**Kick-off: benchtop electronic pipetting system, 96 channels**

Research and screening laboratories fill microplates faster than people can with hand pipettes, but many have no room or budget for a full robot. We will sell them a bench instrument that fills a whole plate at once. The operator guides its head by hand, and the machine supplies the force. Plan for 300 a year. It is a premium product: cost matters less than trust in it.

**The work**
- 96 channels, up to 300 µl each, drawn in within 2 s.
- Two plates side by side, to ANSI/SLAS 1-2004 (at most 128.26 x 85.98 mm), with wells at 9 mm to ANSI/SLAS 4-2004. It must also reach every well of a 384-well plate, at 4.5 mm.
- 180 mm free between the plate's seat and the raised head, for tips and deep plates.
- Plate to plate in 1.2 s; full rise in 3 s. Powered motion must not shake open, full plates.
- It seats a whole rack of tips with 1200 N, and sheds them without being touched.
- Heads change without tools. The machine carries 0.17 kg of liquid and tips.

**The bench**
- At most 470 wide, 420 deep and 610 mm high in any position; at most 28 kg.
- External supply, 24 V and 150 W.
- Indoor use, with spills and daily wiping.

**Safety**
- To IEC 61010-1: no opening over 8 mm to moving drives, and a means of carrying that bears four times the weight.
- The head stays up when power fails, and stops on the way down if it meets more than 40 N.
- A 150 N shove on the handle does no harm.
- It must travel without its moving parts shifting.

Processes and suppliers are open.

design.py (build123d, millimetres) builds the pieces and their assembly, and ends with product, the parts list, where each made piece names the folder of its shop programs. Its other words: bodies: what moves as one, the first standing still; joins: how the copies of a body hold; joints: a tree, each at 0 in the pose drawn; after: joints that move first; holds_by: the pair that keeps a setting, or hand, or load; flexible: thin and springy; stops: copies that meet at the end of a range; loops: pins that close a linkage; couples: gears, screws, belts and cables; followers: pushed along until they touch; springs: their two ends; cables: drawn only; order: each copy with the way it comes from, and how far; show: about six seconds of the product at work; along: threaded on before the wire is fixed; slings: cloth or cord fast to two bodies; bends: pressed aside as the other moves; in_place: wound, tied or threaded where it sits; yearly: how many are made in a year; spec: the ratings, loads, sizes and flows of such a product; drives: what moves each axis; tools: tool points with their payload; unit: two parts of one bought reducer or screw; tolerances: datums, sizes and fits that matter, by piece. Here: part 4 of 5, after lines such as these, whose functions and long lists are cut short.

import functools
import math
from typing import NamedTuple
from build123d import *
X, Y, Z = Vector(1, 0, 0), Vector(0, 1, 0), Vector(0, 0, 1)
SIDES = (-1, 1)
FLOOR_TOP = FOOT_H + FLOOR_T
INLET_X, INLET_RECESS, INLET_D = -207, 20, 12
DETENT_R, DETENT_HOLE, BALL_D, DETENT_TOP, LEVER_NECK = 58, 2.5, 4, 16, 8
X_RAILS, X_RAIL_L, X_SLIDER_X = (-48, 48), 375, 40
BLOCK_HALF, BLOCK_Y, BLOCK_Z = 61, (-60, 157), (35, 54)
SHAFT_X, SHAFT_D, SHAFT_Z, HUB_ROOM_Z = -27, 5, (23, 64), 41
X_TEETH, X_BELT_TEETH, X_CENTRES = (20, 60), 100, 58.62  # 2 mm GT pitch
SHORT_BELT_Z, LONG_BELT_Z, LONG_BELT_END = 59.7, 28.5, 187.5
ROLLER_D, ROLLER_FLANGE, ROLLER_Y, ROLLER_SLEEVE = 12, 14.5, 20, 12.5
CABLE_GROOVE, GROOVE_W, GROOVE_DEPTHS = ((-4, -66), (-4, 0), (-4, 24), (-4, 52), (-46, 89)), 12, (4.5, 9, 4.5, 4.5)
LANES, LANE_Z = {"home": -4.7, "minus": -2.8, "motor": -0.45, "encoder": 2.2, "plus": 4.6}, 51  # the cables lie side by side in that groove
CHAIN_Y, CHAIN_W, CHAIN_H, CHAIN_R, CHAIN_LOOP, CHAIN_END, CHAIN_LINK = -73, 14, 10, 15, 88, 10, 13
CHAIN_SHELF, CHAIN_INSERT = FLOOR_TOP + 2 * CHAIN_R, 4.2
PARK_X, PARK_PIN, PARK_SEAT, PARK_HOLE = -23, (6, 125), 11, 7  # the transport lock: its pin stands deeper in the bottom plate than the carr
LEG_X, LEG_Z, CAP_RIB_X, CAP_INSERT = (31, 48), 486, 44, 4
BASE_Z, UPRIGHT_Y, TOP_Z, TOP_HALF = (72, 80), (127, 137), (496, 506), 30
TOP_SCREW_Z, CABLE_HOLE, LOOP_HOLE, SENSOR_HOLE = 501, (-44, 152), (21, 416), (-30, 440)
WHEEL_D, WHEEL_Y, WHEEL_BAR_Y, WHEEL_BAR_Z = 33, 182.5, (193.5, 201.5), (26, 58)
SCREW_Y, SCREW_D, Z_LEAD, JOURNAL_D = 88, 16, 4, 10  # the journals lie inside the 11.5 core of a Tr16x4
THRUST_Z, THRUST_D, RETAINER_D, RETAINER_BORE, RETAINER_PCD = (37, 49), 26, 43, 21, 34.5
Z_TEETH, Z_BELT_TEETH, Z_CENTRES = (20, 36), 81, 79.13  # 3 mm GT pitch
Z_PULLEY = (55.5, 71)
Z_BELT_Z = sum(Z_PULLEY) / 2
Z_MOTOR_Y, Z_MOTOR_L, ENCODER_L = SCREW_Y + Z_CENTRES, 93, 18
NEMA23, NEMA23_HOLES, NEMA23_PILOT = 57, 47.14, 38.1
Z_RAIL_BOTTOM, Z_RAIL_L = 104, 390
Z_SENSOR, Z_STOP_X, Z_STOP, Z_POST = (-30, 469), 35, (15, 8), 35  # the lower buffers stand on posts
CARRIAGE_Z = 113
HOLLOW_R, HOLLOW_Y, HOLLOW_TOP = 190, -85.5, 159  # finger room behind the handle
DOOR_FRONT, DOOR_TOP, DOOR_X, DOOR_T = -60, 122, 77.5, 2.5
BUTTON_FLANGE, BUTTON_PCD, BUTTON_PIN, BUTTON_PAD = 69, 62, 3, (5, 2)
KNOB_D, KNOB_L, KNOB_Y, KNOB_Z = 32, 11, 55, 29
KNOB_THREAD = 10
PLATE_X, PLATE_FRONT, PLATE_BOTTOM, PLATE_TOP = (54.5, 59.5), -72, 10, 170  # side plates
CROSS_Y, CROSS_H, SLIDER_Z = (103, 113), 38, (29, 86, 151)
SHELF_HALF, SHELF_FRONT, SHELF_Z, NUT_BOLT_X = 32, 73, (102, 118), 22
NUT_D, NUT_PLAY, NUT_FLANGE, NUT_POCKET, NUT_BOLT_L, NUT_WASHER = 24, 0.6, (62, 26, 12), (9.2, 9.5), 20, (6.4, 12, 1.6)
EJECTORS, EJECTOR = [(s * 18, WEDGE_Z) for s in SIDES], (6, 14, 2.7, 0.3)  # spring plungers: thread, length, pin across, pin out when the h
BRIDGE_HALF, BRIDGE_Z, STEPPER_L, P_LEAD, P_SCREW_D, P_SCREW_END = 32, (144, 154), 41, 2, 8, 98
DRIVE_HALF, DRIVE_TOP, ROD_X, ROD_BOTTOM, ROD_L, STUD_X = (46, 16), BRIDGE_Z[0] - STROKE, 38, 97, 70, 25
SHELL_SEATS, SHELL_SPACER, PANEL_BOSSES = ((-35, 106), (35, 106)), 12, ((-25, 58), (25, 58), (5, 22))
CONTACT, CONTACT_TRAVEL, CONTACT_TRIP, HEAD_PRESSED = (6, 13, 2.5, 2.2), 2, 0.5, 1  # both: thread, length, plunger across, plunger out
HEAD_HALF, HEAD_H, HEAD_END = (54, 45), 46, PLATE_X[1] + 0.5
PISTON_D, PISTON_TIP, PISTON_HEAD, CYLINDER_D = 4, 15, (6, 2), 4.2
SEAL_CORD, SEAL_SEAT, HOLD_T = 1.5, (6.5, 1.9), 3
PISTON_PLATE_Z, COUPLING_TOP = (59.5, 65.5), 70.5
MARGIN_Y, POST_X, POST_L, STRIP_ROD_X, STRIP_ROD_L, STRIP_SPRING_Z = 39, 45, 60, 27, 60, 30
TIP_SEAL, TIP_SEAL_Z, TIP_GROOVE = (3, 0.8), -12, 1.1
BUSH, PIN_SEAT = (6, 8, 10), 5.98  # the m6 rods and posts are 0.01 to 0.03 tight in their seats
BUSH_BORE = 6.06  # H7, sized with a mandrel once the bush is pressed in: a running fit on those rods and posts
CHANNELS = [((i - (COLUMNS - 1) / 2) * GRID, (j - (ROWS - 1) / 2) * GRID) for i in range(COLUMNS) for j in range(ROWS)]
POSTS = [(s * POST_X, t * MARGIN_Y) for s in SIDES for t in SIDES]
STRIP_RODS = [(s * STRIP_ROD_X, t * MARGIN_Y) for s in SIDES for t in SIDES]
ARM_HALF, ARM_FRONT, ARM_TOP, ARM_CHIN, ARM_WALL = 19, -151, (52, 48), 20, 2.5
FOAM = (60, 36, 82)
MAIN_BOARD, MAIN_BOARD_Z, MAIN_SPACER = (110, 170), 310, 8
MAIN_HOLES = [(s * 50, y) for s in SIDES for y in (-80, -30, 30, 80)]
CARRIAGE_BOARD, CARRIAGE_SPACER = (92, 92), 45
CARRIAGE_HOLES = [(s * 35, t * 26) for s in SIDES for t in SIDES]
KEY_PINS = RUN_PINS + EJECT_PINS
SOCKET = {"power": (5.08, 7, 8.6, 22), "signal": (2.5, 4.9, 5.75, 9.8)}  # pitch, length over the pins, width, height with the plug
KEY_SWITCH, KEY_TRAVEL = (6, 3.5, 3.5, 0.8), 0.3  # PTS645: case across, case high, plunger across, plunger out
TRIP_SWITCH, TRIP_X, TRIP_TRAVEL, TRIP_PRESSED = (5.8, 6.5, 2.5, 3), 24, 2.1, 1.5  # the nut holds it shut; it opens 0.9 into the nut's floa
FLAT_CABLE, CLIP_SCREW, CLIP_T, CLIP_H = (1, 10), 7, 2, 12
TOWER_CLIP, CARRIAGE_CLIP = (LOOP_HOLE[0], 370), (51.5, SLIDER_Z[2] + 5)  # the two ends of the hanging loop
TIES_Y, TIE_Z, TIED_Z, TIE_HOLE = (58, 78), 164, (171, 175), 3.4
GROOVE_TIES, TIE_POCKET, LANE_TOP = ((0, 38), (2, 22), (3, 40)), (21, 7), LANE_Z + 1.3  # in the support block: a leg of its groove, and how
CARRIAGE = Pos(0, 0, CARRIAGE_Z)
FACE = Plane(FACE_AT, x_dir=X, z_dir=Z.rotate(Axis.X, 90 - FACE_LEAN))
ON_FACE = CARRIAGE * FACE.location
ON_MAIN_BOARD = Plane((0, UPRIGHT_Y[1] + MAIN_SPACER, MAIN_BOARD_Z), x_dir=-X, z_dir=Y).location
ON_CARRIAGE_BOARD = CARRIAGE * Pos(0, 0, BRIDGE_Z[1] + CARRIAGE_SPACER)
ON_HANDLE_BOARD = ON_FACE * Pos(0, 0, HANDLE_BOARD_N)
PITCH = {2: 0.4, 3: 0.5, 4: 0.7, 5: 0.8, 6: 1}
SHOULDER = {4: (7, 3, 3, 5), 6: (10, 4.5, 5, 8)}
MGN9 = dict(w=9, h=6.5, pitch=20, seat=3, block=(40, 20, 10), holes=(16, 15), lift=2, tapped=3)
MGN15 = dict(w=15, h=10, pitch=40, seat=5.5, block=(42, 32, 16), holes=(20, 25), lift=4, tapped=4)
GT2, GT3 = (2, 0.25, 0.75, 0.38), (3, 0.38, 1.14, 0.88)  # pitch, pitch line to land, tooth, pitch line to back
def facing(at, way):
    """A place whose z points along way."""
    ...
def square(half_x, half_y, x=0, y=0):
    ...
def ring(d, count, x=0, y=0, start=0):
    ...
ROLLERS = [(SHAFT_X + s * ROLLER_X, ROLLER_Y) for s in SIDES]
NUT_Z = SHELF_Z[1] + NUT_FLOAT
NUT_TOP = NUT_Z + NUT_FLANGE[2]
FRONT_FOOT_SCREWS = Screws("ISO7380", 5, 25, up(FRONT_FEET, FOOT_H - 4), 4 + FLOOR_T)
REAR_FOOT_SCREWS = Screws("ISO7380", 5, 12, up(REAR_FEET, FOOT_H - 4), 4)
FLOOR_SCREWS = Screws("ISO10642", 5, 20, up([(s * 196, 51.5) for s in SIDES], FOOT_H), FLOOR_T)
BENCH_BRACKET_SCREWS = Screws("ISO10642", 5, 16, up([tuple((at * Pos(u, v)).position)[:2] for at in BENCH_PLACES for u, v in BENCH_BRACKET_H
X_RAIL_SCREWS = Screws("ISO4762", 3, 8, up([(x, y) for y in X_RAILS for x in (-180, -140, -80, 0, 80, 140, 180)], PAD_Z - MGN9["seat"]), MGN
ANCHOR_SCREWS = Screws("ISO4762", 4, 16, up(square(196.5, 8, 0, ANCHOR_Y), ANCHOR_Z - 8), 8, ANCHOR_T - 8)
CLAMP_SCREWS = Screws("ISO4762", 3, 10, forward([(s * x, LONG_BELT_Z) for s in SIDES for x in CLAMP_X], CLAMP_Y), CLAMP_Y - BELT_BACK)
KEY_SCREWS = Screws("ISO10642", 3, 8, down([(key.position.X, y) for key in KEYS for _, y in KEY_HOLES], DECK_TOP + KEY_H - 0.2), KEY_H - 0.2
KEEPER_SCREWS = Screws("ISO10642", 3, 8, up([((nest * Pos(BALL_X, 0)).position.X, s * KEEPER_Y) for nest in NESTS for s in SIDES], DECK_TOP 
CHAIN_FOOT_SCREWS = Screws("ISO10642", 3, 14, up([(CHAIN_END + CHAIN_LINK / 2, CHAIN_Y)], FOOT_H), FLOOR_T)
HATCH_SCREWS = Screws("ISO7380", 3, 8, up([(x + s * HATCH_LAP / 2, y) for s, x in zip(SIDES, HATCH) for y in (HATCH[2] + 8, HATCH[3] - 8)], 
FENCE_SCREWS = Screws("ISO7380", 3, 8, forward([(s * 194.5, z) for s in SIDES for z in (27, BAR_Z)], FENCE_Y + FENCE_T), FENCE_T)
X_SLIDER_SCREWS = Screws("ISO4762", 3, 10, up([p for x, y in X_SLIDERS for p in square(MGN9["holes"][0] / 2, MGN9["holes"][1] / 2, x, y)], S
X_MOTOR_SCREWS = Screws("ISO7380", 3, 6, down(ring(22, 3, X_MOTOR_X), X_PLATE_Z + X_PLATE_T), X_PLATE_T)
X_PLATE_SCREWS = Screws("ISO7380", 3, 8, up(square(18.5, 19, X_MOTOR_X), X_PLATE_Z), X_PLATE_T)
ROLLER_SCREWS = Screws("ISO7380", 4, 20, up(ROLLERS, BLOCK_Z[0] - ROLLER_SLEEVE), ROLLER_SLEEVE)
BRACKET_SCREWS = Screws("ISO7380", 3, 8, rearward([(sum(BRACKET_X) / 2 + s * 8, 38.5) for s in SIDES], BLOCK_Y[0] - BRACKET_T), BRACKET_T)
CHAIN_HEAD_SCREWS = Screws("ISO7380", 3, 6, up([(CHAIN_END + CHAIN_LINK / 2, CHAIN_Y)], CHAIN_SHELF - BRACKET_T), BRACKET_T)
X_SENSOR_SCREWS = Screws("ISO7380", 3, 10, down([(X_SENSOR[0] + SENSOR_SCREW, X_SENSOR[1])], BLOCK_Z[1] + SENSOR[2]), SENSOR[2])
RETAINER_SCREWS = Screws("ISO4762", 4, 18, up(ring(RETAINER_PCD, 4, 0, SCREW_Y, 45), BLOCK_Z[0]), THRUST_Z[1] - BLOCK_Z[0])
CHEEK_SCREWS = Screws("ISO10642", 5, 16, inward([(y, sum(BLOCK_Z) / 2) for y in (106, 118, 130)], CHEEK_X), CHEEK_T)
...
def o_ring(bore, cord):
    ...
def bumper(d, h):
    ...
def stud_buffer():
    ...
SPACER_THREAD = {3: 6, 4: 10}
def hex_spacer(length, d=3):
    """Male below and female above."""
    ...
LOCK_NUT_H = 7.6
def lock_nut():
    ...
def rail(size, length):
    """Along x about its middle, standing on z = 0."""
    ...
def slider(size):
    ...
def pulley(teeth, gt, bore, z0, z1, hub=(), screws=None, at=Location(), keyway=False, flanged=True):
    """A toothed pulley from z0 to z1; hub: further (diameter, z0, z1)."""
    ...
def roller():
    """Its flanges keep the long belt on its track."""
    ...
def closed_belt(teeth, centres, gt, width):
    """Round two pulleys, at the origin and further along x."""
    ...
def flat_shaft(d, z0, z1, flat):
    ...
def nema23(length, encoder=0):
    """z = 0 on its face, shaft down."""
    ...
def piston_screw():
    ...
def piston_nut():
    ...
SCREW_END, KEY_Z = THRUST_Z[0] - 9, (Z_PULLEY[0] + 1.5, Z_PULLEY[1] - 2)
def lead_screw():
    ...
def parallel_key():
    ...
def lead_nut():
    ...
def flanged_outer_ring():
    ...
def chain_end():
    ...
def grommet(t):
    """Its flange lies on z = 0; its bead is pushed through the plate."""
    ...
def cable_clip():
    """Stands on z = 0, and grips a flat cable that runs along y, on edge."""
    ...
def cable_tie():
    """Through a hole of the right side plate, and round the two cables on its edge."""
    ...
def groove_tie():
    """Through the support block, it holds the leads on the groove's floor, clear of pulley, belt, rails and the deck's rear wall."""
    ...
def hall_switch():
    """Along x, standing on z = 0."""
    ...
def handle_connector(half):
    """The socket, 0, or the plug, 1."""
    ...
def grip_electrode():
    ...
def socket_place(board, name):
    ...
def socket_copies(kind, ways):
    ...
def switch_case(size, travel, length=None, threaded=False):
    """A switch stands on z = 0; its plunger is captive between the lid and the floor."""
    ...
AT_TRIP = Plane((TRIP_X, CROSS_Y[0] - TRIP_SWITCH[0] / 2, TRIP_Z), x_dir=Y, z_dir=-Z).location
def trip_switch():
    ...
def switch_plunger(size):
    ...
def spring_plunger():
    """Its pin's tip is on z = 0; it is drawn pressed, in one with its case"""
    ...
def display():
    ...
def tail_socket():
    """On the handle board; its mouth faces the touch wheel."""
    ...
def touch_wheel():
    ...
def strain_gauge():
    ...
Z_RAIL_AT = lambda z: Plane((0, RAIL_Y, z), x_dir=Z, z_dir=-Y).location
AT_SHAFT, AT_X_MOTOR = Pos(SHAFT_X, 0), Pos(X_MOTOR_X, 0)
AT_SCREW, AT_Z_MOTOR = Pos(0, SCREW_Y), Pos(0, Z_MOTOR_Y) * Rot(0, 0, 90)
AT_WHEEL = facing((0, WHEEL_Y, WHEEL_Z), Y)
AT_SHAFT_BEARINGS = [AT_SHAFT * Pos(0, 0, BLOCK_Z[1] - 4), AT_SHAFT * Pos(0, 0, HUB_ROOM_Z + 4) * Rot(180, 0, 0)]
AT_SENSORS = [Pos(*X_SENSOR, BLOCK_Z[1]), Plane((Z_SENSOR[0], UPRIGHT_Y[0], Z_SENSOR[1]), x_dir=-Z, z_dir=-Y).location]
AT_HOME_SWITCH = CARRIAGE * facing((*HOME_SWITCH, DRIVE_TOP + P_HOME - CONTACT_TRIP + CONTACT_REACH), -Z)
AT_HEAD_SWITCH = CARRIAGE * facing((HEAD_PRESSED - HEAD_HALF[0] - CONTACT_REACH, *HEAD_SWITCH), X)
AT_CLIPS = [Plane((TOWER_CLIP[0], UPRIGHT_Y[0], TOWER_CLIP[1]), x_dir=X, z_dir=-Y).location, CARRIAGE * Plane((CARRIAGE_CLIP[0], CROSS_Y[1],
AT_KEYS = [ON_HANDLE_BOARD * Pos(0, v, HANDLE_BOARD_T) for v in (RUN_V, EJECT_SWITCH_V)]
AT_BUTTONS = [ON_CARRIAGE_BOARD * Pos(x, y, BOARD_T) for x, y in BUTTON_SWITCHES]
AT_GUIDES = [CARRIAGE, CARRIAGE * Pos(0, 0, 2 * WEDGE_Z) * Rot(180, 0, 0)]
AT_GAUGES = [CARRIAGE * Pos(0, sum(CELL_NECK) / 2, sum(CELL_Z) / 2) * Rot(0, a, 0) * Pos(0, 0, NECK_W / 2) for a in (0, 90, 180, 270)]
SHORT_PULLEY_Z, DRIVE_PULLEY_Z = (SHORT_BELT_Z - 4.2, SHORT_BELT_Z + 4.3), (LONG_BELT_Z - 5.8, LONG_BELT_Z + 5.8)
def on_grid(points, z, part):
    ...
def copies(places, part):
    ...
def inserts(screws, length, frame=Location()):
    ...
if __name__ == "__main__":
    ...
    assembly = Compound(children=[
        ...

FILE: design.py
        AT_X_MOTOR * pulley(X_TEETH[0], GT2, SHAFT_D + 0.02, *SHORT_PULLEY_Z, screws=X_PINION_SCREWS, at=AT_X_MOTOR, flanged=False),  # X motor pulley-1
        *fitted(X_PINION_SCREWS),  # X motor set screw
        AT_X_MOTOR * Pos(0, 0, SHORT_BELT_Z) * Rot(0, 0, 180) * closed_belt(X_TEETH, X_CENTRES, GT2, 6),  # Short belt-1
        AT_SHAFT * pulley(X_TEETH[1], GT2, SHAFT_D + 0.02, *SHORT_PULLEY_Z, [(8, BLOCK_Z[1] + 1, SHORT_PULLEY_Z[0])], BIG_PULLEY_SCREWS, AT_SHAFT),  # Reduction pulley-1
        *fitted(BIG_PULLEY_SCREWS),  # Reduction set screw
        AT_SHAFT * Pos(0, 0, SHAFT_Z[0]) * make_drive_shaft(),  # Drive shaft-1
        *copies(AT_SHAFT_BEARINGS, flanged_outer_ring()),  # Shaft bearing outer
        *copies(AT_SHAFT_BEARINGS, sleeve(SHAFT_D, 8.5, 0, 5)),  # Shaft bearing inner
        AT_SHAFT * pulley(X_TEETH[0], GT2, SHAFT_D + 0.02, *DRIVE_PULLEY_Z, [(16, DRIVE_PULLEY_Z[1] - 0.8, HUB_ROOM_Z - 1.5), (8, HUB_ROOM_Z - 1.5, HUB_ROOM_Z - 1)], DRIVE_PULLEY_SCREWS, AT_SHAFT),  # Drive pulley-1
        *fitted(DRIVE_PULLEY_SCREWS),  # Drive set screw
        *copies([Pos(x, y, BLOCK_Z[0]) for x, y in ROLLERS], sleeve(4.1, 7, -ROLLER_SLEEVE, 0)),  # Roller sleeve
        *copies([Pos(x, y, LONG_BELT_Z) for x, y in ROLLERS], roller()),  # Roller
        *fitted(ROLLER_SCREWS),  # Roller screw
        Location() * make_chain_bracket(),  # Chain bracket-1
        *fitted(BRACKET_SCREWS),  # Bracket screw
        Location() * chain_end(),  # Chain end-1
        *fitted(CHAIN_HEAD_SCREWS),  # Chain head screw
        *copies(AT_SENSORS, hall_switch()),  # Hall switch
        *fitted(X_SENSOR_SCREWS),  # X home screw
        *copies(AT_GROOVE_TIES, groove_tie()),  # Groove tie
        AT_SCREW * sleeve(15.6, THRUST_D, *THRUST_Z),  # Thrust bearing outer-1
        AT_SCREW * sleeve(JOURNAL_D + 0.01, 15, *THRUST_Z),  # Thrust bearing inner-1
        AT_RETAINER * make_bearing_retainer(),  # Bearing retainer-1
        *fitted(RETAINER_SCREWS),  # Retainer screw
        *copies([AT_SCREW * Pos(0, 0, z) for z in (THRUST_Z[1], Z_PULLEY[1])], make_pulley_spacer()),  # Pulley spacer
        AT_SCREW * pulley(Z_TEETH[1], GT3, JOURNAL_D + 0.02, *Z_PULLEY, keyway=True),  # Screw pulley-1
        AT_SCREW * lead_screw(),  # Lead screw-1
        AT_SCREW * parallel_key(),  # Pulley key-1
        AT_SCREW * Pos(0, 0, THRUST_Z[0] - LOCK_NUT_H) * lock_nut(),  # Lock nut-1
        Pos(0, Z_MOTOR_Y, Z_BELT_Z) * Rot(0, 0, -90) * closed_belt(Z_TEETH, Z_CENTRES, GT3, 12),  # Z belt-1
        AT_Z_MOTOR * Pos(0, 0, BASE_Z[1]) * nema23(Z_MOTOR_L, ENCODER_L),  # Z motor-1
        AT_Z_MOTOR * flat_shaft(8, Z_PULLEY[0], BASE_Z[1] + 29.9, Z_PULLEY),  # Z rotor-1
        *fitted(Z_MOTOR_SCREWS),  # Z motor screw
        AT_Z_MOTOR * pulley(Z_TEETH[0], GT3, 8.02, *Z_PULLEY, screws=Z_PINION_SCREWS, at=AT_Z_MOTOR, flanged=False),  # Z motor pulley-1
        *fitted(Z_PINION_SCREWS),  # Z motor set screw
        Location() * make_cheek(-1),  # Left cheek-1
        Location() * make_cheek(1),  # Right cheek-1
        *fitted(CHEEK_SCREWS),  # Cheek screw
        *fitted(CHEEK_PINS),  # Cheek dowel
        Location() * make_base_plate(),  # Base plate-1
        *fitted(BASE_SCREWS),  # Base plate screw
        facing((*CABLE_HOLE, BASE_Z[1]), -Z) * grommet(BASE_Z[1] - BASE_Z[0]),  # Base grommet-1
        Location() * make_belt_guard(),  # Belt guard-1
        *fitted(GUARD_SCREWS),  # Guard screw
        Location() * make_wheel_bar(),  # Wheel bar-1
        *fitted(WHEEL_BAR_SCREWS),  # Wheel bar screw
        AT_WHEEL * sleeve(6, 11, -1, WHEEL_BAR_Y[0] - WHEEL_Y),  # Wheel hub-1
        AT_WHEEL * sleeve(11.1, WHEEL_D, 0, 10),  # Support wheel-1
        *fitted(WHEEL_SCREWS),  # Wheel screw
        Location() * make_upright(),  # Upright-1
        *fitted(UPRIGHT_SCREWS),  # Upright screw
        *fitted(UPRIGHT_PINS),  # Upright dowel
        *copies(AT_UPRIGHT_HOLES, grommet(UPRIGHT_Y[1] - UPRIGHT_Y[0])),  # Upright grommet
        *copies(AT_CLIPS, cable_clip()),  # Cable clip
        *fitted(TOWER_CLIP_SCREWS),  # Tower clip screw
        *fitted(CARRIAGE_CLIP_SCREWS, CARRIAGE),  # Carriage clip screw
        Z_RAIL_AT(Z_RAIL_BOTTOM + Z_RAIL_L / 2) * rail(MGN15, Z_RAIL_L),  # Z rail-1
        *fitted(Z_RAIL_SCREWS),  # Z rail screw
        *copies([Pos(x, y, BASE_Z[1]) for x, y in Z_STOPS], hex_spacer(Z_POST, 4)),  # Buffer post
        *copies([Pos(x, y, BASE_Z[1] + Z_POST) for x, y in Z_STOPS], stud_buffer()),  # Lower buffer
        *fitted(Z_SENSOR_SCREWS),  # Z home screw
        Location() * make_top_plate(),  # Top plate-1
        *fitted(TOP_SCREWS),  # Top plate screw
        AT_SCREW * Pos(0, 0, TOP_BEARING_Z) * sleeve(13.4, 19, 0, 5),  # Top bearing outer-1
        AT_SCREW * Pos(0, 0, TOP_BEARING_Z) * sleeve(10, 12.9, 0, 5),  # Top bearing inner-1
        *copies([Pos(s * 22, sum(CROSS_Y) / 2, TOP_Z[0]) for s in SIDES], bumper(10, 8)),  # Upper buffer
        *copies([ON_MAIN_BOARD * Pos(x, y, -MAIN_SPACER) for x, y in MAIN_HOLES], hex_spacer(MAIN_SPACER)),  # Short spacer
        ON_MAIN_BOARD * make_main_board(),  # Main board-1
        *fitted(MAIN_BOARD_SCREWS),  # Main board screw
        *socket_copies("power", 2),  # Supply plug
        *socket_copies("power", 3),  # Motor plug
        *socket_copies("signal", 3),  # Three way plug
        *socket_copies("signal", 4),  # Four way plug
        *socket_copies("signal", 5),  # Five way plug
        *socket_copies("signal", 8),  # Eight way plug
        *socket_copies("signal", 9),  # Nine way plug
        Location() * make_board_shield(),  # Board shield-1
        *fitted(SHIELD_SCREWS),  # Shield screw
        Location() * make_front_strip(),  # Front strip-1
        *fitted(STRIP_TOP_SCREWS),  # Strip top screw
        *fitted(STRIP_FOOT_SCREWS),  # Strip foot screw
        Location() * make_tower_cover(-1),  # Left tower cover-1
        Location() * make_tower_cover(1),  # Right tower cover-1
        *fitted(COVER_SCREWS),  # Cover screw
        Location() * make_scoop_panel(),  # Scoop panel-1
        Location() * make_tower_cap(),  # Tower cap-1
        Location() * make_carrying_grip(),  # Carrying grip-1
        *fitted(CARRY_SCREWS),  # Carrying grip screw
        *inserts(CAP_SCREWS, CAP_INSERT),  # Cap insert
        *fitted(CAP_SCREWS),  # Cap screw
        *copies([Z_RAIL_AT(CARRIAGE_Z + z) for z in SLIDER_Z], slider(MGN15)),  # Z slider
        *copies([CARRIAGE * Pos(0, 0, z) for z in SLIDER_Z[::2]], make_cross_plate()),  # Cross plate
        *on_grid(PARK, SLIDER_Z[0] - CROSS_H / 2 + PARK_SEAT - PARK_PIN[1], dowel(*PARK_PIN)),  # Park pin
        CARRIAGE * make_nut_bracket(),  # Nut bracket-1
        *fitted(Z_SLIDER_SCREWS, CARRIAGE),  # Z slider screw
        CARRIAGE * Pos(0, SCREW_Y, NUT_Z) * lead_nut(),  # Lead nut-1
        *on_grid(NUT_BOLTS, NUT_TOP - NUT_POCKET[1], make_spring("limit")),  # Limit spring
        *on_grid(NUT_BOLTS, NUT_TOP, sleeve(*NUT_WASHER[:2], 0, NUT_WASHER[2])),  # Nut washer
        *on_grid(NUT_BOLTS, SHELF_Z[1] + NUT_BOLT_L, shoulder_screw(6, NUT_BOLT_L)),  # Nut bolt
        CARRIAGE * AT_TRIP * trip_switch(),  # Trip switch-1
        CARRIAGE * AT_TRIP * Pos(0, 0, -TRIP_PRESSED) * switch_plunger(TRIP_SWITCH),  # Trip plunger-1
        *fitted(TRIP_SCREWS, CARRIAGE),  # Trip switch screw
        CARRIAGE * make_side_plate(-1),  # Left side plate-1
        CARRIAGE * make_side_plate(1),  # Right side plate-1
        *fitted(CROSS_ENDS, CARRIAGE),  # Cross plate screw
        *fitted(CROSS_PINS, CARRIAGE),  # Cross plate dowel
        *copies(AT_GUIDES, make_wedge_guide()),  # Wedge guide
        *fitted(REAR_GUIDE_ENDS, CARRIAGE),  # Rear guide screw
        *fitted(FRONT_GUIDE_ENDS, CARRIAGE),  # Front guide screw
        *fitted(GUIDE_PINS, CARRIAGE),  # Guide dowel
        *on_grid([(0, y) for y in TIES_Y], 0, cable_tie()),  # Cable tie
        CARRIAGE * make_front_plate(),  # Front plate-1
        *fitted(FRONT_ENDS, CARRIAGE),  # Front plate screw
        CARRIAGE * make_carriage_guard(),  # Carriage guard-1
        *fitted(CARRIAGE_GUARD_SCREWS, CARRIAGE),  # Carriage guard screw
        CARRIAGE * make_bridge(),  # Bridge-1
        *fitted(BRIDGE_ENDS, CARRIAGE),  # Bridge screw
        *on_grid(GUIDE_RODS, BRIDGE_Z[0], bush()),  # Bridge bush
        CARRIAGE * Pos(0, 0, BRIDGE_Z[1]) * nema23(STEPPER_L),  # Stepper-1
        CARRIAGE * piston_screw(),  # Piston screw-1
        CARRIAGE * piston_nut(),  # Piston nut-1
        *fitted(STEPPER_SCREWS, CARRIAGE),  # Stepper screw
        CARRIAGE * make_drive_block(),  # Drive block-1
        *fitted(P_NUT_SCREWS, CARRIAGE),  # Piston nut screw
        *on_grid(GUIDE_RODS, ROD_BOTTOM, dowel(6, ROD_L)),  # Guide rod
        *copies([AT_HOME_SWITCH, AT_HEAD_SWITCH], switch_case(CONTACT, CONTACT_TRAVEL, threaded=True)),  # Contact switch
        *copies([AT_HOME_SWITCH, AT_HEAD_SWITCH * Pos(0, 0, -HEAD_PRESSED)], switch_plunger(CONTACT)),  # Contact plunger
        *copies([CARRIAGE * facing((-HEAD_HALF[0], y, z), X) for y, z in EJECTORS], spring_plunger()),  # Spring plunger
        *on_grid(CARRIAGE_HOLES, BRIDGE_Z[1], hex_spacer(CARRIAGE_SPACER)),  # Long spacer
        ON_CARRIAGE_BOARD * make_carriage_board(),  # Carriage board-1
        *fitted(CARRIAGE_BOARD_SCREWS, CARRIAGE),  # Carriage board screw

        *copies(AT_BUTTONS, switch_case(KEY_SWITCH, KEY_TRAVEL)),  # Button switch
        *copies(AT_BUTTONS, switch_plunger(KEY_SWITCH)),  # Button plunger
        CARRIAGE * make_load_button(),  # Load button-1
        *on_grid(BUTTON_SWITCHES, BUTTON_SEAT, bumper(*BUTTON_PAD)),  # Button pad
        CARRIAGE * make_load_cell(),  # Load cell-1
        *copies(AT_GAUGES, strain_gauge()),  # Strain gauge
        CARRIAGE * handle_connector(0),  # Handle socket-1
        CARRIAGE * handle_connector(1),  # Handle plug-1
        *fitted(CELL_SCREWS, CARRIAGE),  # Load cell screw
        *copies([CARRIAGE * p * Pos(0, 0, -SHELL_SCREWS.grip - SHELL_SPACER) for p in SHELL_SCREWS.places], hex_spacer(SHELL_SPACER)),  # Shell spacer
        CARRIAGE * make_carriage_shell(),  # Carriage shell-1
        *fitted(SHELL_SCREWS, CARRIAGE),  # Shell screw
        CARRIAGE * make_side_panel(),  # Side panel-1
        *inserts(PANEL_SCREWS, 6, CARRIAGE),  # Panel insert
        *fitted(PANEL_SCREWS, CARRIAGE),  # Panel screw
        CARRIAGE * make_head_door(),  # Head door-1
        CARRIAGE * facing((DOOR_X, KNOB_Y, KNOB_Z), X) * make_knob(),  # Knob-1
        CARRIAGE * make_bracket_cover(),  # Bracket cover-1
        *fitted(ARM_SCREWS, CARRIAGE),  # Bracket cover screw
        CARRIAGE * make_handle_stem(),  # Handle stem-1
        *fitted(STEM_SCREWS, CARRIAGE),  # Stem screw
        CARRIAGE * make_handle_back(),  # Handle back-1
        CARRIAGE * make_handle_front(),  # Handle front-1
        CARRIAGE * make_handle_face(),  # Handle face-1
        ON_FACE * make_display_lens(),  # Display lens-1
        CARRIAGE * grip_electrode(),  # Grip electrode-1
        *inserts(HANDLE_SCREWS, 6, CARRIAGE),  # Handle insert
        *fitted(HANDLE_SCREWS, CARRIAGE),  # Handle screw
        *fitted(FACE_SCREWS, CARRIAGE),  # Face screw
        ON_HANDLE_BOARD * make_handle_board(),  # Handle board-1
        *fitted(HANDLE_BOARD_SCREWS, CARRIAGE),  # Handle board screw
        ON_FACE * display(),  # Display-1
        ON_FACE * tail_socket(),  # Display socket-1
        ON_FACE * touch_wheel(),  # Touch wheel-1
        *copies(AT_KEYS, switch_case(KEY_SWITCH, KEY_TRAVEL)),  # Key switch
        *copies(AT_KEYS, switch_plunger(KEY_SWITCH)),  # Key plunger
        *copies([ON_FACE * Pos(u, v, HANDLE_BOARD_TOP) for u, v in KEY_PINS], make_spring("key")),  # Key spring
        ON_FACE * make_run_key(),  # Run key-1
        ON_FACE * make_eject_key(),  # Eject key-1
        CARRIAGE * Pos(0, HOLLOW_Y - 0.5 - FOAM[1] / 2, ARM_TOP[0] - 1.5) * make_foam_pad(),  # Foam pad-1
        CARRIAGE * make_cylinder_block(),  # Cylinder block-1
        *on_grid(CHANNELS, 0, make_tip_fitting()),  # Tip fitting
        *on_grid(CHANNELS, TIP_SEAL_Z, o_ring(*TIP_SEAL)),  # Tip seal
        *on_grid(CHANNELS, HEAD_H - SEAL_SEAT[1] / 2, o_ring(PISTON_D, SEAL_CORD)),  # Piston seal
        *on_grid(POSTS, HEAD_H - BUSH[2], bush()),  # Head bush
        CARRIAGE * make_seal_plate(),  # Seal plate-1
        *fitted(HOLD_SCREWS, CARRIAGE),  # Seal plate screw
        CARRIAGE * make_head_grip(),  # Head grip-1
        *fitted(HEAD_GRIP_SCREWS, CARRIAGE),  # Head grip screw
        CARRIAGE * make_stripper_plate(),  # Stripper plate-1
        *on_grid(STRIP_RODS, STRIP_ROD_L, shoulder_screw(4, STRIP_ROD_L)),  # Stripper rod
        *on_grid(STRIP_RODS, STRIP_SPRING_Z, make_spring("stripper")),  # Stripper spring
        CARRIAGE * make_piston_plate(),  # Piston plate-1
        *on_grid(POSTS, PISTON_PLATE_Z[1] - POST_L, dowel(6, POST_L)),  # Guide post
        *on_grid(CHANNELS, PISTON_TIP, make_piston()),  # Piston
        CARRIAGE * make_coupling_plate(),  # Coupling plate-1
        *fitted(COUPLING_SCREWS, CARRIAGE),  # Coupling screw
        *on_grid([(s * STUD_X, 0) for s in SIDES], COUPLING_TOP, make_drive_stud()),  # Drive stud
        *fitted(STUD_SCREWS, CARRIAGE),  # Stud screw
    ])


# ---- The product

SCREWS = {
    "Front foot screw": FRONT_FOOT_SCREWS, "Rear foot screw": REAR_FOOT_SCREWS, "Bottom plate screw": FLOOR_SCREWS, "X rail screw": X_RAIL_SCREWS, "Anchor screw": ANCHOR_SCREWS,
    "Clamp screw": CLAMP_SCREWS, "Chain foot screw": CHAIN_FOOT_SCREWS, "Key screw": KEY_SCREWS, "X slider screw": X_SLIDER_SCREWS, "X plate screw": X_PLATE_SCREWS,
    "X motor screw": X_MOTOR_SCREWS, "X motor set screw": X_PINION_SCREWS, "Reduction set screw": BIG_PULLEY_SCREWS, "Drive set screw": DRIVE_PULLEY_SCREWS,
    "Roller screw": ROLLER_SCREWS, "Bracket screw": BRACKET_SCREWS, "Chain head screw": CHAIN_HEAD_SCREWS, "X home screw": X_SENSOR_SCREWS, "Retainer screw": RETAINER_SCREWS,
    "Z motor screw": Z_MOTOR_SCREWS, "Z motor set screw": Z_PINION_SCREWS, "Cheek screw": CHEEK_SCREWS, "Base plate screw": BASE_SCREWS, "Wheel bar screw": WHEEL_BAR_SCREWS,
    "Wheel screw": WHEEL_SCREWS, "Upright screw": UPRIGHT_SCREWS, "Z rail screw": Z_RAIL_SCREWS, "Z home screw": Z_SENSOR_SCREWS, "Top plate screw": TOP_SCREWS,
    "Main board screw": MAIN_BOARD_SCREWS, "Shield screw": SHIELD_SCREWS, "Strip top screw": STRIP_TOP_SCREWS, "Strip foot screw": STRIP_FOOT_SCREWS, "Cover screw": COVER_SCREWS,
    "Cap screw": CAP_SCREWS, "Z slider screw": Z_SLIDER_SCREWS, "Trip switch screw": TRIP_SCREWS, "Cross plate screw": CROSS_ENDS, "Rear guide screw": REAR_GUIDE_ENDS,
    "Front guide screw": FRONT_GUIDE_ENDS, "Keeper screw": KEEPER_SCREWS, "Guard screw": GUARD_SCREWS, "Tower clip screw": TOWER_CLIP_SCREWS, "Carriage clip screw": CARRIAGE_CLIP_SCREWS,
    "Front plate screw": FRONT_ENDS, "Bridge screw": BRIDGE_ENDS, "Stepper screw": STEPPER_SCREWS, "Piston nut screw": P_NUT_SCREWS, "Rear guard screw": FENCE_SCREWS,
    "Carriage board screw": CARRIAGE_BOARD_SCREWS, "Load cell screw": CELL_SCREWS, "Shell screw": SHELL_SCREWS, "Panel screw": PANEL_SCREWS,
    "Bracket cover screw": ARM_SCREWS, "Stem screw": STEM_SCREWS, "Handle screw": HANDLE_SCREWS, "Face screw": FACE_SCREWS, "Handle board screw": HANDLE_BOARD_SCREWS,
    "Seal plate screw": HOLD_SCREWS, "Head grip screw": HEAD_GRIP_SCREWS, "Coupling screw": COUPLING_SCREWS, "Stud screw": STUD_SCREWS, "Hatch screw": HATCH_SCREWS,
    "Bench bracket screw": BENCH_BRACKET_SCREWS, "Carriage guard screw": CARRIAGE_GUARD_SCREWS,
    "Carrying grip screw": CARRY_SCREWS, "Cheek dowel": CHEEK_PINS, "Upright dowel": UPRIGHT_PINS, "Cross plate dowel": CROSS_PINS, "Guide dowel": GUIDE_PINS}
COUNT = {name: len(s.seats) for name, s in SCREWS.items()} | {
    "Foot": 4, "Bench bracket": 4, "X rail": 2, "Belt clamp": 2, "Nest key": 4, "Index pin": 2, "X slider": 4, "X buffer": 4, "Shaft bearing outer": 2, "Shaft bearing inner": 2, "Roller sleeve": 2,
    "Upper buffer": 2, "Short spacer": len(MAIN_HOLES), "Motor plug": 2, "Cap insert": 4, "Z slider": 3, "Cross plate": 2, "Limit spring": 2, "Nut bolt": 2, "Wedge guide": 2,
    "Bridge bush": 2, "Guide rod": 2, "Long spacer": 4, "Shell spacer": 4, "Strain gauge": 4, "Panel insert": len(PANEL_BOSSES), "Handle insert": 2, "Key switch": 2, "Tip fitting": len(CHANNELS),
    "Piston seal": len(CHANNELS), "Piston": len(CHANNELS), "Head bush": 4, "Stripper rod": 4, "Stripper spring": 4, "Guide post": 4, "Drive stud": 2, "Upright grommet": 2, "Cable tie": 2,
    "Switch receptacle": 2, "Pulley spacer": 2, "Buffer post": 2, "Lower buffer": 2, "Nut washer": 2, "Button switch": 3, "Tip seal": len(CHANNELS),
    "Button pad": 3, "Key spring": len(KEY_PINS), "Contact switch": 2, "Spring plunger": len(EJECTORS), "Groove tie": len(GROOVE_TIES)}
MAIN_PLUGS = ["Supply plug-1", "Motor plug-1", "Motor plug-2", "Three way plug-1", "Three way plug-2", "Eight way plug-1", "Eight way plug-2", "Nine way plug-1"]
CARRIAGE_PLUGS = ["Three way plug-3", "Three way plug-4", "Three way plug-5", "Four way plug-1", "Five way plug-1", "Eight way plug-3", "Nine way plug-2"]
HANDLE_PLUG, CEILING_CLIPS, FLOOR_CLIPS = "Five way plug-2", "Wire clip-1, Wire clip-2, Wire clip-3", "Wire clip-4, Wire clip-5"


def every(names):
    """All copies of these pieces; a name with its number is that one copy."""
    return [c for n in names.split(", ") for c in ([n] if n.rpartition("-")[2].isdigit() else [f"{n}-{k + 1}" for k in range(COUNT.get(n, 1))])]


def made(material, finish, names, **more):
    return {n: {"folder": n.lower().replace(" ", "_"), "material": material, "finish": finish, **more} for n in names.split(", ")}


def bought(name, finish, material, grams, *threads):
    return {"bought": name, "finish": finish, "material": material, "grams": grams, **({"threads": list(threads)} if threads else {})}


def thread(male, d, a, b, pitch=None):
    return {"male": male, "d": d, "pitch": pitch or PITCH[d], "from": list(a), "to": list(b)}


def tapped(points, d, z0, z1):
    return [thread(False, d, (x, y, z0), (x, y, z1)) for x, y in points]


def slider_threads(size):
    return tapped(square(size["holes"][0] / 2, size["holes"][1] / 2), 3, size["block"][2], size["block"][2] - size["tapped"])


def set_thread(screws, outer, bore):
    z = screws.seats[0][0][2]
    return thread(False, screws.d, (-outer, 0, z), (-bore / 2, 0, z))


def shoulder(d, length, grams):
    _, _, m, reach = SHOULDER[d]
    return bought(f"socket shoulder screw {d} x {length}, M{m}", "stainless steel", "stainless steel 304", grams, thread(True, m, (0, 0, -length), (0, 0, -length - reach)))


def spacer(length, grams, d=3):
    threads = thread(True, d, (0, 0, 0), (0, 0, -2 * d)), thread(False, d, (0, 0, length), (0, 0, length - SPACER_THREAD[d]))
    return bought(f"hexagon spacer M{d} x {length}, male and female", "brass", "brass C360", grams, *threads)


def join(kind, names, to):
    return [[c, to, kind] for c in every(names)]


def put(names, way, travel):
    return {"put": every(names), "from": list(way), "travel": travel}


def each(names, way, travel):
    return [put(c, way, travel) for c in every(names)]


def drive(*names):
    """Steps that screw these in, from each side in turn."""
    steps = []
    for name in names:
        s = SCREWS[name]
        for way in dict.fromkeys(tuple(-w) for _, w in s.seats):
            steps.append({"put": [f"{name}-{k + 1}" for k, (_, w) in enumerate(s.seats) if tuple(-w) == way], "from": list(way), "travel": s.length + s.sink + 1})
    return steps


def group(name, way, travel, *steps):
    return [{"group": name, "steps": list(steps)}, {"put": ["@" + name], "from": list(way), "travel": travel}]


def first(names):
    return {"put": every(names)}


def cable(d, finish, *legs):
    """A cable through (body, corners) legs; each corner is rounded to three diameters."""
    corners = [(body, Vector(p)) for body, points in legs for p in points]
    ways = [(b - a).normalized() for (_, a), (_, b) in zip(corners, corners[1:])]
    through = [(*corners[0], ways[0])]
    for (body, p), u, v in zip(corners[1:], ways, ways[1:]):
        k = 3.05 * d * math.tan(math.radians(u.get_angle(v)) / 2)
        through += [(body, p - u * k, u), (body, p + v * k, v)] if k > 0.3 else [(body, p, u)]
    through.append((*corners[-1], ways[-1]))
    return {"d": d, "finish": finish, "through": [[body, [round(c, 2) for c in p], [round(c, 3) for c in way]] for body, p, way in through]}


def plug(board, name, run):
    """The last two corners of a cable: run in front of that plug, and on it."""
    kind, _, place = socket_place(board, name)
    return [tuple((place * Pos(0, 0, SOCKET[kind][3] + k)).position) for k in (run, 0)]


def raised(*points):
    return [(x, y, z + CARRIAGE_Z) for x, y, z in points]


def on_face(u, v, n):
    return list((ON_FACE * Pos(u, v, n)).position)


def up_the_tower(lane, dx, dy, z):
    """Along a lane of the block's groove, and through the base plate to behind the main board."""
    (bend, end), (x, y) = [Vector(*p, LANE_Z) for p in CABLE_GROOVE[-2:]], CABLE_HOLE
    way = (end - bend).normalized()
    across = way.cross(Z)
    corner = bend + (X + across) * LANES[lane] / (1 + across.X)
    return [tuple(corner), tuple(bend + (GROOVE_TIES[-1][1] + 4) * way + LANES[lane] * across), (end.X - 6 + dx, end.Y + 6, z), (x + dx, y + dy, z), (x + dx, y + dy, 195)]


def in_lane(lane, y, z=LANE_Z):
    return CABLE_GROOVE[0][0] + LANES[lane], y, z


def through_chain(lane, dy):
    """A supply wire, from the chain's fixed end to the main board."""
    y, low, high = CHAIN_Y + dy, FLOOR_TOP + CHAIN_H / 2 + 0.6, CHAIN_SHELF + CHAIN_H / 2 + 0.4
    r, mid = (high - low) / 2, (high + low) / 2
    loop = [(CHAIN_LOOP + r * math.sin(a), y, mid - r * math.cos(a)) for a in (math.radians(k) for k in range(15, 180, 30))]
    return ("frame", [(-10, y, low), (CHAIN_END + 20, y, low), *loop[:3]]), ("tower", [*loop[3:], (CHAIN_END + 20, y, high), in_lane(lane, y, high), in_lane(lane, -45), *up_the_tower(lane, dy, -4, 62), (-34 + dy, 180, 215), *[(a + dy, b, c) for a, b, c in plug("main", "J1", 12)]])


ALU, SHEET, STAINLESS = "aluminium 6061-T6", "aluminium 5052-H32", "stainless steel 304"
WHITE, DARK = "#f1f0ec paint", "#2b2c2e paint"
X_GUIDE, Z_GUIDE = f"miniature profile rail MGN9 x {X_RAIL_L} with two MGN9H sliders and wipers", "miniature profile rail MGN15 x 390 with three MGN15C sliders and wipers"
X_SERVO = "brushless flat servo motor 24 V 50 W, 0.083 N m, with Hall sensors and encoder, open collector"
Z_SERVO = "brushless servo motor NEMA 23, 24 V 120 W, 0.5 N m rated and 1.5 peak, with Hall sensors and encoder, open collector"
Z_SCREW = "rolled lead screw Tr16x4 with machined ends and flanged bronze nut"
P_DRIVE = "stepper linear actuator NEMA 23 x 41, 24 V 2 A, 0.6 N m holding, with ball screw 8 x 2 and flanged nut"
SHAFT_BEARING, THRUST_BEARING = "flanged ball bearing F625-2RS, 5 x 16 x 5", "double-row angular contact bearing 3000-2RS, 10 x 26 x 12"
PLAIN_BUSH = f"plain bush {BUSH[0]} x {BUSH[1]} x {BUSH[2]}, its bore sized to {BUSH_BORE} after pressing"
LONG_BELT = "open toothed belt GT2 x 9 x 430, glass cord"
IDLER, WHEEL = "smooth idler roller 12 x 11 with flanges, on ball bearings", "tyred ball bearing 33 x 10 on a hub with M6 thread"
PUSH, TACT = (f"tactile switch PTS645, 6 x 6 x 4.3, {newtons} N, 12 V 50 mA, sprung" for newtons in (1.6, 2.6))
CONNECTOR = "keyed wire-to-wire socket and plug, 5 ways at 1.25, 1 A"
TRIP = "long-stroke plunger microswitch 12.8 x 5.8, 0.8 to trip and 2.1 in all, 30 V 1 A, sprung"
THREADED_SWITCH = f"threaded plunger switch M6 x {CONTACT[1]}, normally open, {CONTACT_TRIP} to trip and {CONTACT_TRAVEL} in all, 24 V 20 mA, sprung"
N = FACE.z_dir
RIM = CARRIAGE_Z + PISTON_PLATE_Z[0]
LOOP_Y, LOOP_R, EDGE_X = CROSS_Y[1] + CLIP_H - FLAT_CABLE[1] / 2, (CARRIAGE_CLIP[0] - TOWER_CLIP[0]) / 2, sum(PLATE_X) / 2
LOOP = [(TOWER_CLIP[0] + LOOP_R * (1 - math.cos(a)), LOOP_Y, 235 - LOOP_R * math.sin(a)) for a in (math.radians(k) for k in range(0, 181, 20))]
TRIP_RANGE = [-TRIP_PRESSED, round(TRIP_TRAVEL - TRIP_PRESSED, 1)]
KEYS_AND_SWITCHES = (("run key", "Run key-1", 1), ("eject key", "Eject key-1", 2))
PLUNGERS = [  # joint, plunger, its switch, what presses it, the switch's place
    *[(f"{name} plunger", f"Key plunger-{k}", f"Key switch-{k}", key, AT_KEYS[k - 1]) for name, key, k in KEYS_AND_SWITCHES],
    *[(f"button plunger {k}", f"Button plunger-{k}", f"Button switch-{k}", f"Button pad-{k}", at) for k, at in enumerate(AT_BUTTONS, 1)]]

# What the drives give, from motor, gearing and efficiency
X_FORCE = 0.083 * X_TEETH[1] / X_TEETH[0] * 0.9 / (X_TEETH[0] * GT2[0] / math.tau / 1000)
Z_FORCE = 0.5 * Z_TEETH[1] / Z_TEETH[0] * 0.97 * 0.4 * math.tau / (Z_LEAD / 1000)  # with a dry nut, 0.32 for 0.4, its peak is still 1320 N for the 1200 that seat tips
Z_SPEED = 120 / 0.5 / math.tau * Z_TEETH[0] / Z_TEETH[1] * Z_LEAD
# At full speed the stepper still gives 0.36 N m: 1017 N. Ejecting takes 587: 230 for the seals, 30 for the springs, 20 for the bushes, and two steps of the stripper,
# each with 24 tips at 6.4 N; that leaves a factor of 1.7, and of 1.4 if the seals break out at one and a half times their friction
P_FORCE = 0.36 * 0.9 * math.tau / (P_LEAD / 1000)

product = {
    "name": "Benchtop electronic pipetting system with a 96-channel head",
    "yearly": 300,
    "pieces": {
        **made("aluminium A356", WHITE, "Deck"),
        **made(ALU, WHITE, "Bottom plate, Carrying grip, Bench bracket"),
        **made(ALU, "aluminium", "Nest, Nest key, Left belt anchor, Right belt anchor, Support block, Base plate, Top plate, Wheel bar, Cross plate, Nut bracket"),
        **made(ALU, "aluminium", "Wedge guide", threads=[thread(False, 5, (PLATE_X[0], KNOB_Y, KNOB_Z), (PLATE_X[0] - 10, KNOB_Y, KNOB_Z))]),
        **made(ALU, "aluminium", "Front plate, Bridge, Drive block, Handle stem, Head grip, Cylinder block, Piston plate, Coupling plate, Stripper plate, X motor plate"),
        **made(ALU, DARK, "Left cheek, Right cheek, Upright, Left side plate, Right side plate"),
        **made("aluminium 7075-T6", "aluminium", "Load cell"),
        **made(SHEET, WHITE, "Left tower cover, Right tower cover, Scoop panel"),
        **made(SHEET, "aluminium", "Chain bracket"),
        **made("steel DC01", WHITE, "Front strip, Rear guard"),
        **made("galvanised steel DX51D", "zinc steel", "Board shield, Belt guard, Hatch cover"),
        **made("brass C260", "brass", "Lever keeper"),
        **made(STAINLESS, "stainless steel", "Index lever, Belt clamp, Seal plate, Piston, Carriage guard"),
        **made("stainless steel 303", "stainless steel", "Drive shaft, Pulley spacer, Bearing retainer, Drive stud"),
        **made("stainless steel 303", "stainless steel", "Knob", threads=[thread(True, 5, (0, 0, -KNOB_REACH), (0, 0, KNOB_THREAD - KNOB_REACH))]),
        **made("stainless steel 304", "stainless steel", "Detent spring, Limit spring, Stripper spring, Key spring"),
        **made("PC-ABS", "#f1f0ec plastic", "Tower cap, Carriage shell, Side panel, Head door"),
        **made("PA12", WHITE, "Bracket cover, Handle back, Handle front"),
        **made("PA12", "black paint", "Handle face, Run key, Eject key, Lever grip"),
        **made("resin", "white plastic", "Load button"),
        **made("acrylic", "clear", "Display lens"),
        **made("PPS-GF40", "black plastic", "Tip fitting"),
        **made("foam", "#26262a foam", "Foam pad"),
        **made("FR4", "green plastic", "Main board, Carriage board, Handle board"),
        **{name: {"bought": s.name, "finish": "stainless steel"} for name, s in SCREWS.items()},
        "Foot": bought("rubber foot 20 x 9 with steel bush", "#cfcac0 rubber", "rubber", 6),
        "Power switch": {"bought": "SWITCH rocker"},
        "Power socket": bought("locking DC panel socket 5.5 x 2.5, 24 V 10 A, M12 x 1", "chrome", "brass C360", 9, thread(True, INLET_D, (0, 0, 0), (0, 0, -10), 1)),
        "Switch receptacle": bought("insulated flag receptacle 4.8 x 0.8, 16 A", "red plastic", "PA6", 0.6),
        "Fuse holder": bought("self-adhesive in-line holder with mini blade fuse 4 A 32 V", "black plastic", "PA6", 5),
        "X rail": bought(X_GUIDE, "steel", "stainless steel 420", 142),
        "X slider": bought(X_GUIDE, "steel", "stainless steel 420", 26, *slider_threads(MGN9)),
        "Z rail": bought(Z_GUIDE, "steel", "stainless steel 420", 413),
        "Z slider": bought(Z_GUIDE, "steel", "stainless steel 420", 59, *slider_threads(MGN15)),
        "Left belt run": bought(LONG_BELT, "black rubber", "rubber", 2),
        "Right belt run": bought(LONG_BELT, "black rubber", "rubber", 3),
        "Belt loop": bought(LONG_BELT, "black rubber", "rubber", 1),
        "Short belt": bought(f"toothed belt GT2 x 6, {X_BELT_TEETH} teeth", "black rubber", "rubber", 2),
        "Z belt": bought(f"toothed belt GT3 x 12, {Z_BELT_TEETH} teeth", "black rubber", "rubber", 7),
        "X motor pulley": bought("toothed pulley GT2, 20 teeth, for a 6 belt, without flanges", "aluminium", ALU, 3, set_thread(X_PINION_SCREWS, 5.4, SHAFT_D)),
        "Reduction pulley": bought("toothed pulley GT2, 60 teeth, for a 6 belt", "aluminium", ALU, 25, set_thread(BIG_PULLEY_SCREWS, 18, SHAFT_D)),
        "Drive pulley": bought("toothed pulley GT2, 20 teeth, for a 9 belt, with hub", "aluminium", ALU, 6, set_thread(DRIVE_PULLEY_SCREWS, 8, SHAFT_D)),
        "Z motor pulley": bought(f"toothed pulley GT3, {Z_TEETH[0]} teeth, for a 12 belt, without flanges", "aluminium", ALU, 8, set_thread(Z_PINION_SCREWS, 8, 8)),
        "Screw pulley": bought(f"toothed pulley GT3, {Z_TEETH[1]} teeth, for a 12 belt, with keyway", "aluminium", ALU, 32),
        "Pulley key": bought("parallel key DIN 6885 A 3 x 3 x 12", "steel", "steel C45", 0.8),
        "Cable chain": bought("cable chain 14 x 10, bend radius 15; its fixed end link has a brass insert and a tie tongue", "black plastic", "PA6", 14,
                              *tapped([CHAIN_FOOT_SCREWS.seats[0][0][:2]], 3, FLOOR_TOP, FLOOR_TOP + CHAIN_INSERT)),
        "Chain end": bought("clip-on end link for a cable chain 14 x 10, with brass insert and tie tongue", "black plastic", "PA6", 1.2,
                            *tapped([CHAIN_HEAD_SCREWS.seats[0][0][:2]], 3, CHAIN_SHELF, CHAIN_SHELF + CHAIN_INSERT)),
        "Base grommet": bought("push-in rubber grommet for a 16 hole in 8 mm", "black rubber", "rubber", 2),
        "Upright grommet": bought("push-in rubber grommet for a 16 hole in 10 mm", "black rubber", "rubber", 2),
        "Cable clip": bought("nylon clip for a flat cable 10 x 1, on edge", "white plastic", "PA6", 0.7),
        "Wire clip": bought("self-adhesive wire clip 10 x 10", "white plastic", "PA6", 0.2),
        "Cable tie": bought("cable tie 2.5 wide", "white plastic", "PA6", 0.2) | {"flexible": True},
        "Groove tie": bought("cable tie 2.5 wide", "white plastic", "PA6", 0.2) | {"flexible": True},
        "X motor": bought(X_SERVO, "steel", "mild steel S235", 115, *tapped(ring(22, 3), 3, 0, -4)),
        "X rotor": bought(X_SERVO, "steel", "steel C45", 5),
        "Z motor": bought(Z_SERVO, "black paint", "mild steel S235", 1230, *tapped(square(NEMA23_HOLES / 2, NEMA23_HOLES / 2), 4, 0, 10)),
        "Z rotor": bought(Z_SERVO, "steel", "steel C45", 21),
        "Lead screw": bought(Z_SCREW, "steel", "steel C45", 580, thread(True, JOURNAL_D, (0, 0, SCREW_END), (0, 0, THRUST_Z[0] + 0.5), 0.75)),
        "Lead nut": bought(Z_SCREW, "bronze", "phosphor bronze", 195),
        "Lock nut": bought("slotted lock nut with nylon ring, GUK M10 x 0.75", "zinc steel", "steel C45", 8, thread(False, JOURNAL_D, (0, 0, 0), (0, 0, LOCK_NUT_H), 0.75)),
        "Stepper": bought(P_DRIVE, "black paint", "mild steel S235", 470, *tapped(square(NEMA23_HOLES / 2, NEMA23_HOLES / 2), 4, 0, 10)),
        "Piston screw": bought(P_DRIVE, "steel", "bearing steel 100Cr6", 33),

        "Piston nut": bought(P_DRIVE, "steel", "bearing steel 100Cr6", 25),
        "Shaft bearing outer": bought(SHAFT_BEARING, "steel", "bearing steel 100Cr6", 4),
        "Shaft bearing inner": bought(SHAFT_BEARING, "steel", "bearing steel 100Cr6", 1.5),
        "Thrust bearing outer": bought(THRUST_BEARING, "steel", "bearing steel 100Cr6", 20),
        "Thrust bearing inner": bought(THRUST_BEARING, "steel", "bearing steel 100Cr6", 9),
        "Top bearing outer": {"bought": "BEARING 6800"},
        "Top bearing inner": {"bought": "BEARING 6800"},
        "Roller sleeve": bought(IDLER, "steel", "bearing steel 100Cr6", 2.5),
        "Roller": bought(IDLER, "aluminium", ALU, 3),
        "Wheel hub": bought(WHEEL, "steel", "bearing steel 100Cr6", 6, *tapped([(0, 0)], 6, WHEEL_BAR_Y[0] - WHEEL_Y, 0)),
        "Support wheel": bought(WHEEL, "white plastic", "acetal (POM)", 20),
        "X buffer": {"bought": "FOOT 10x4"},
        "Upper buffer": {"bought": "FOOT 10x8"},
        "Lower buffer": bought("rubber buffer 15 x 8 with M4 stud", "black rubber", "rubber", 4, thread(True, 4, (0, 0, 0), (0, 0, -8))),
        "Buffer post": spacer(Z_POST, 12, 4),
        "Magnet": {"bought": "MAGNET 6x3"},
        "Hall switch": bought("flat Hall switch 5 V 10 mA, 3 mT, open collector, with a peg and three leads", "black plastic", "PA6", 2),
        "Trip switch": bought(TRIP, "black plastic", "PA6", 0.9),
        "Trip plunger": bought(TRIP, "red plastic", "PA6", 0.05),
        "Contact switch": bought(THREADED_SWITCH, "stainless steel", STAINLESS, 2.5, thread(True, CONTACT[0], (0, 0, 0), (0, 0, CONTACT[1]))),
        "Contact plunger": bought(THREADED_SWITCH, "stainless steel", STAINLESS, 0.2),
        "Spring plunger": bought(f"spring plunger M6 x {EJECTOR[1]} with a domed pin, 1.5 stroke, 19 to 34 N", "stainless steel", STAINLESS, 2,
                                 thread(True, EJECTOR[0], (0, 0, -EJECTOR[3]), (0, 0, -EJECTOR[3] - EJECTOR[1]))),
        "Park pin": {"bought": f"ISO2338 {PARK_PIN[0]}x{PARK_PIN[1]}", "finish": "stainless steel"},
        "Button pad": {"bought": f"FOOT {BUTTON_PAD[0]}x{BUTTON_PAD[1]}"},
        "Index pin": bought("slotted headless screw with shank, ISO 2342 M4 x 12, 45H", "blackened steel", "alloy steel 42CrMo4", 1, thread(True, 4, (0, 0, 0), (0, 0, 5))),
        "Guide rod": {"bought": f"ISO2338 6x{ROD_L}", "finish": "stainless steel"},
        "Guide post": {"bought": f"ISO2338 6x{POST_L}", "finish": "stainless steel"},
        "Lever pivot": shoulder(4, 4, 1.5),
        "Nut bolt": shoulder(6, NUT_BOLT_L, 8),
        "Nut washer": {"bought": "ISO7089 M6", "finish": "stainless steel"},
        "Stripper rod": shoulder(4, STRIP_ROD_L, 6.5),
        "Lever washer": {"bought": "NYLON M4"},
        "Detent ball": {"bought": f"BALL {BALL_D}"},
        "Bridge bush": bought(PLAIN_BUSH, "bronze", "sintered bronze", 1.6),
        "Head bush": bought(PLAIN_BUSH, "bronze", "sintered bronze", 1.6),
        "Piston seal": {"bought": f"ORING {PISTON_D}x{SEAL_CORD}", "material": "rubber FKM"},  # greased; squeezed 17%, and 12% with a thin cord; each piston centres itself in its seal
        "Tip seal": {"bought": f"ORING {TIP_SEAL[0]}x{TIP_SEAL[1]}", "material": "rubber FKM"},  # squeezed by the tip; the user can change it
        "Short spacer": spacer(MAIN_SPACER, 1.7),
        "Long spacer": spacer(CARRIAGE_SPACER, 10),
        "Shell spacer": spacer(SHELL_SPACER, 2.5),
        "Cap insert": {"bought": f"INSERT M4x{CAP_INSERT}"},
        "Panel insert": {"bought": "INSERT M3x6"},
        "Handle insert": {"bought": "INSERT M3x6"},
        "Supply plug": bought("keyed board socket with plug, 2 ways at 5.08, 16 A", "green plastic", "PA6", 5),
        "Motor plug": bought("keyed board socket with plug, 3 ways at 5.08, 16 A", "green plastic", "PA6", 7),
        "Three way plug": bought("keyed board socket with plug XH, 3 ways, 3 A", "white plastic", "PA6", 0.6),
        "Four way plug": bought("keyed board socket with plug XH, 4 ways, 3 A", "white plastic", "PA6", 0.8),
        "Five way plug": bought("keyed board socket with plug XH, 5 ways, 3 A", "white plastic", "PA6", 1),
        "Handle socket": bought(CONNECTOR, "white plastic", "PA6", 0.2),
        "Handle plug": bought(CONNECTOR, "white plastic", "PA6", 0.1),
        "Grip electrode": bought("self-adhesive copper foil on foam tape, 26 x 15, with one lead", "copper", "copper", 0.3),
        "Eight way plug": bought("keyed board socket with plug XH, 8 ways, 3 A", "white plastic", "PA6", 1.4),
        "Nine way plug": bought("keyed board socket with plug XH, 9 ways, 3 A", "white plastic", "PA6", 1.6),
        "Button switch": bought(PUSH, "black plastic", "PA6", 0.25),
        "Button plunger": bought(PUSH, "black plastic", "PA6", 0.05),
        "Key switch": bought(TACT, "black plastic", "PA6", 0.25),
        "Key plunger": bought(TACT, "black plastic", "PA6", 0.05),
        "Display": bought("colour display panel 1.3 inch, 240 x 240, picture 23.4 x 23.4, outline 26.2 x 29.2 x 1.5, 3.3 V 6 mA and backlight 40 mA, with a flat tail of 12 ways", "#33383a plastic", "glass", 2.5),
        "Display socket": bought("flip-lock socket for a flat tail, 12 ways at 0.5", "white plastic", "PA6", 0.2),
        "Touch wheel": bought("capacitive touch wheel module 31 mm, 3.3 V 3 mA, on a pin header and four spacers", "#151517 plastic", "PC", 3),
        "Strain gauge": bought("foil strain gauge with two grids of 350 ohm, 11 apart, sealed", "#c98a2b plastic", "PET", 0.05),
    },
    "bodies": {
        "frame": every("Deck"),
        "tower": MAIN_PLUGS + every(
            "X slider, Support block, X slider screw, X buffer, X motor plate, X plate screw, X motor, X motor screw, Short belt, Shaft bearing outer, Roller sleeve, Roller screw, "
            "Belt loop, Chain bracket, Bracket screw, Chain end, Chain head screw, Hall switch-1, Hall switch-2, X home screw, Thrust bearing outer, Bearing retainer, Retainer screw, Z belt, Z motor, "
            "Z motor screw, Left cheek, Right cheek, Cheek screw, Base plate, Base plate screw, Wheel bar, Wheel bar screw, Wheel hub, Wheel screw, Upright, Upright screw, Z rail, "
            "Z rail screw, Lower buffer, Z home screw, Top plate, Top plate screw, Top bearing outer, Upper buffer, Short spacer, Main board, Main board screw, Board shield, "
            "Shield screw, Front strip, Strip top screw, Strip foot screw, Left tower cover, Right tower cover, Cover screw, Scoop panel, Tower cap, Cap insert, Cap screw, "
            "Belt guard, Guard screw, Base grommet, Upright grommet, Cable clip-1, Tower clip screw, Cheek dowel, Upright dowel, Buffer post, Carrying grip, Carrying grip screw, Groove tie"),
        "X rotor": every("X rotor, X motor pulley, X motor set screw"),
        "X shaft": every("Drive shaft, Reduction pulley, Reduction set screw, Drive pulley, Drive set screw, Shaft bearing inner"),
        "left roller": ["Roller-1"],
        "right roller": ["Roller-2"],
        "wheel": ["Support wheel-1"],
        "Z rotor": every("Z rotor, Z motor pulley, Z motor set screw"),
        "Z screw": every("Lead screw, Screw pulley, Pulley key, Pulley spacer, Lock nut, Thrust bearing inner, Top bearing inner"),
        "carriage": CARRIAGE_PLUGS + [HANDLE_PLUG] + every(
            "Z slider, Cross plate, Nut bracket, Z slider screw, Limit spring, Nut washer, Nut bolt, Trip switch, Trip switch screw, Left side plate, Right side plate, Cross plate screw, "
            "Wedge guide, Rear guide screw, Front guide screw, Front plate, Front plate screw, Bridge, Bridge screw, Bridge bush, Stepper, Stepper screw, Contact switch, Contact plunger-2, Magnet-2, "
            "Park pin, Spring plunger, Long spacer, Carriage board, Carriage board screw, Button switch, Load cell, Strain gauge, Load cell screw, Carriage shell, "
            "Shell spacer, Shell screw, Side panel, Panel insert, Panel screw, Head door, Knob, Bracket cover, Bracket cover screw, Handle stem, Stem screw, Handle back, Handle front, Handle face, "
            "Handle insert, Handle screw, Face screw, Handle board, Handle board screw, Display, Touch wheel, Key switch, Foam pad, Cylinder block, Tip fitting, Piston seal, "
            "Head bush, Seal plate, Seal plate screw, Head grip, Head grip screw, Cable clip-2, Carriage clip screw, Cable tie, Cross plate dowel, Guide dowel, "
            "Handle socket, Handle plug, Display lens, Display socket, Key spring, Grip electrode, Tip seal, Carriage guard, Carriage guard screw"),
        "nut": every("Lead nut"),
        "trip plunger": every("Trip plunger"),
        "home plunger": ["Contact plunger-1"],
        "P rotor": every("Piston screw"),
        "pistons": every("Drive block, Piston nut, Piston nut screw, Guide rod, Piston plate, Guide post, Piston, Coupling plate, Coupling screw, Drive stud, Stud screw"),
        "stripper": every("Stripper plate, Stripper rod, Stripper spring"),
        "load button": every("Load button, Button pad"),
        "run key": every("Run key"),
        "eject key": every("Eject key"),
        **{name: [plunger] for name, plunger, *_ in PLUNGERS},
        **{f"{name} nest": every(f"Nest-{k}, Lever pivot-{k}, Lever washer-{k}, Detent spring-{k}, Lever keeper-{k}, Keeper screw-{2 * k - 1}, Keeper screw-{2 * k}") for k, name in ((1, "left"), (2, "right"))},
        **{f"{name} lever": every(f"Index lever-{k}, Lever grip-{k}") for k, name in ((1, "left"), (2, "right"))},
        **{f"{name} detent": [f"Detent ball-{k}"] for k, name in ((1, "left"), (2, "right"))},
    },
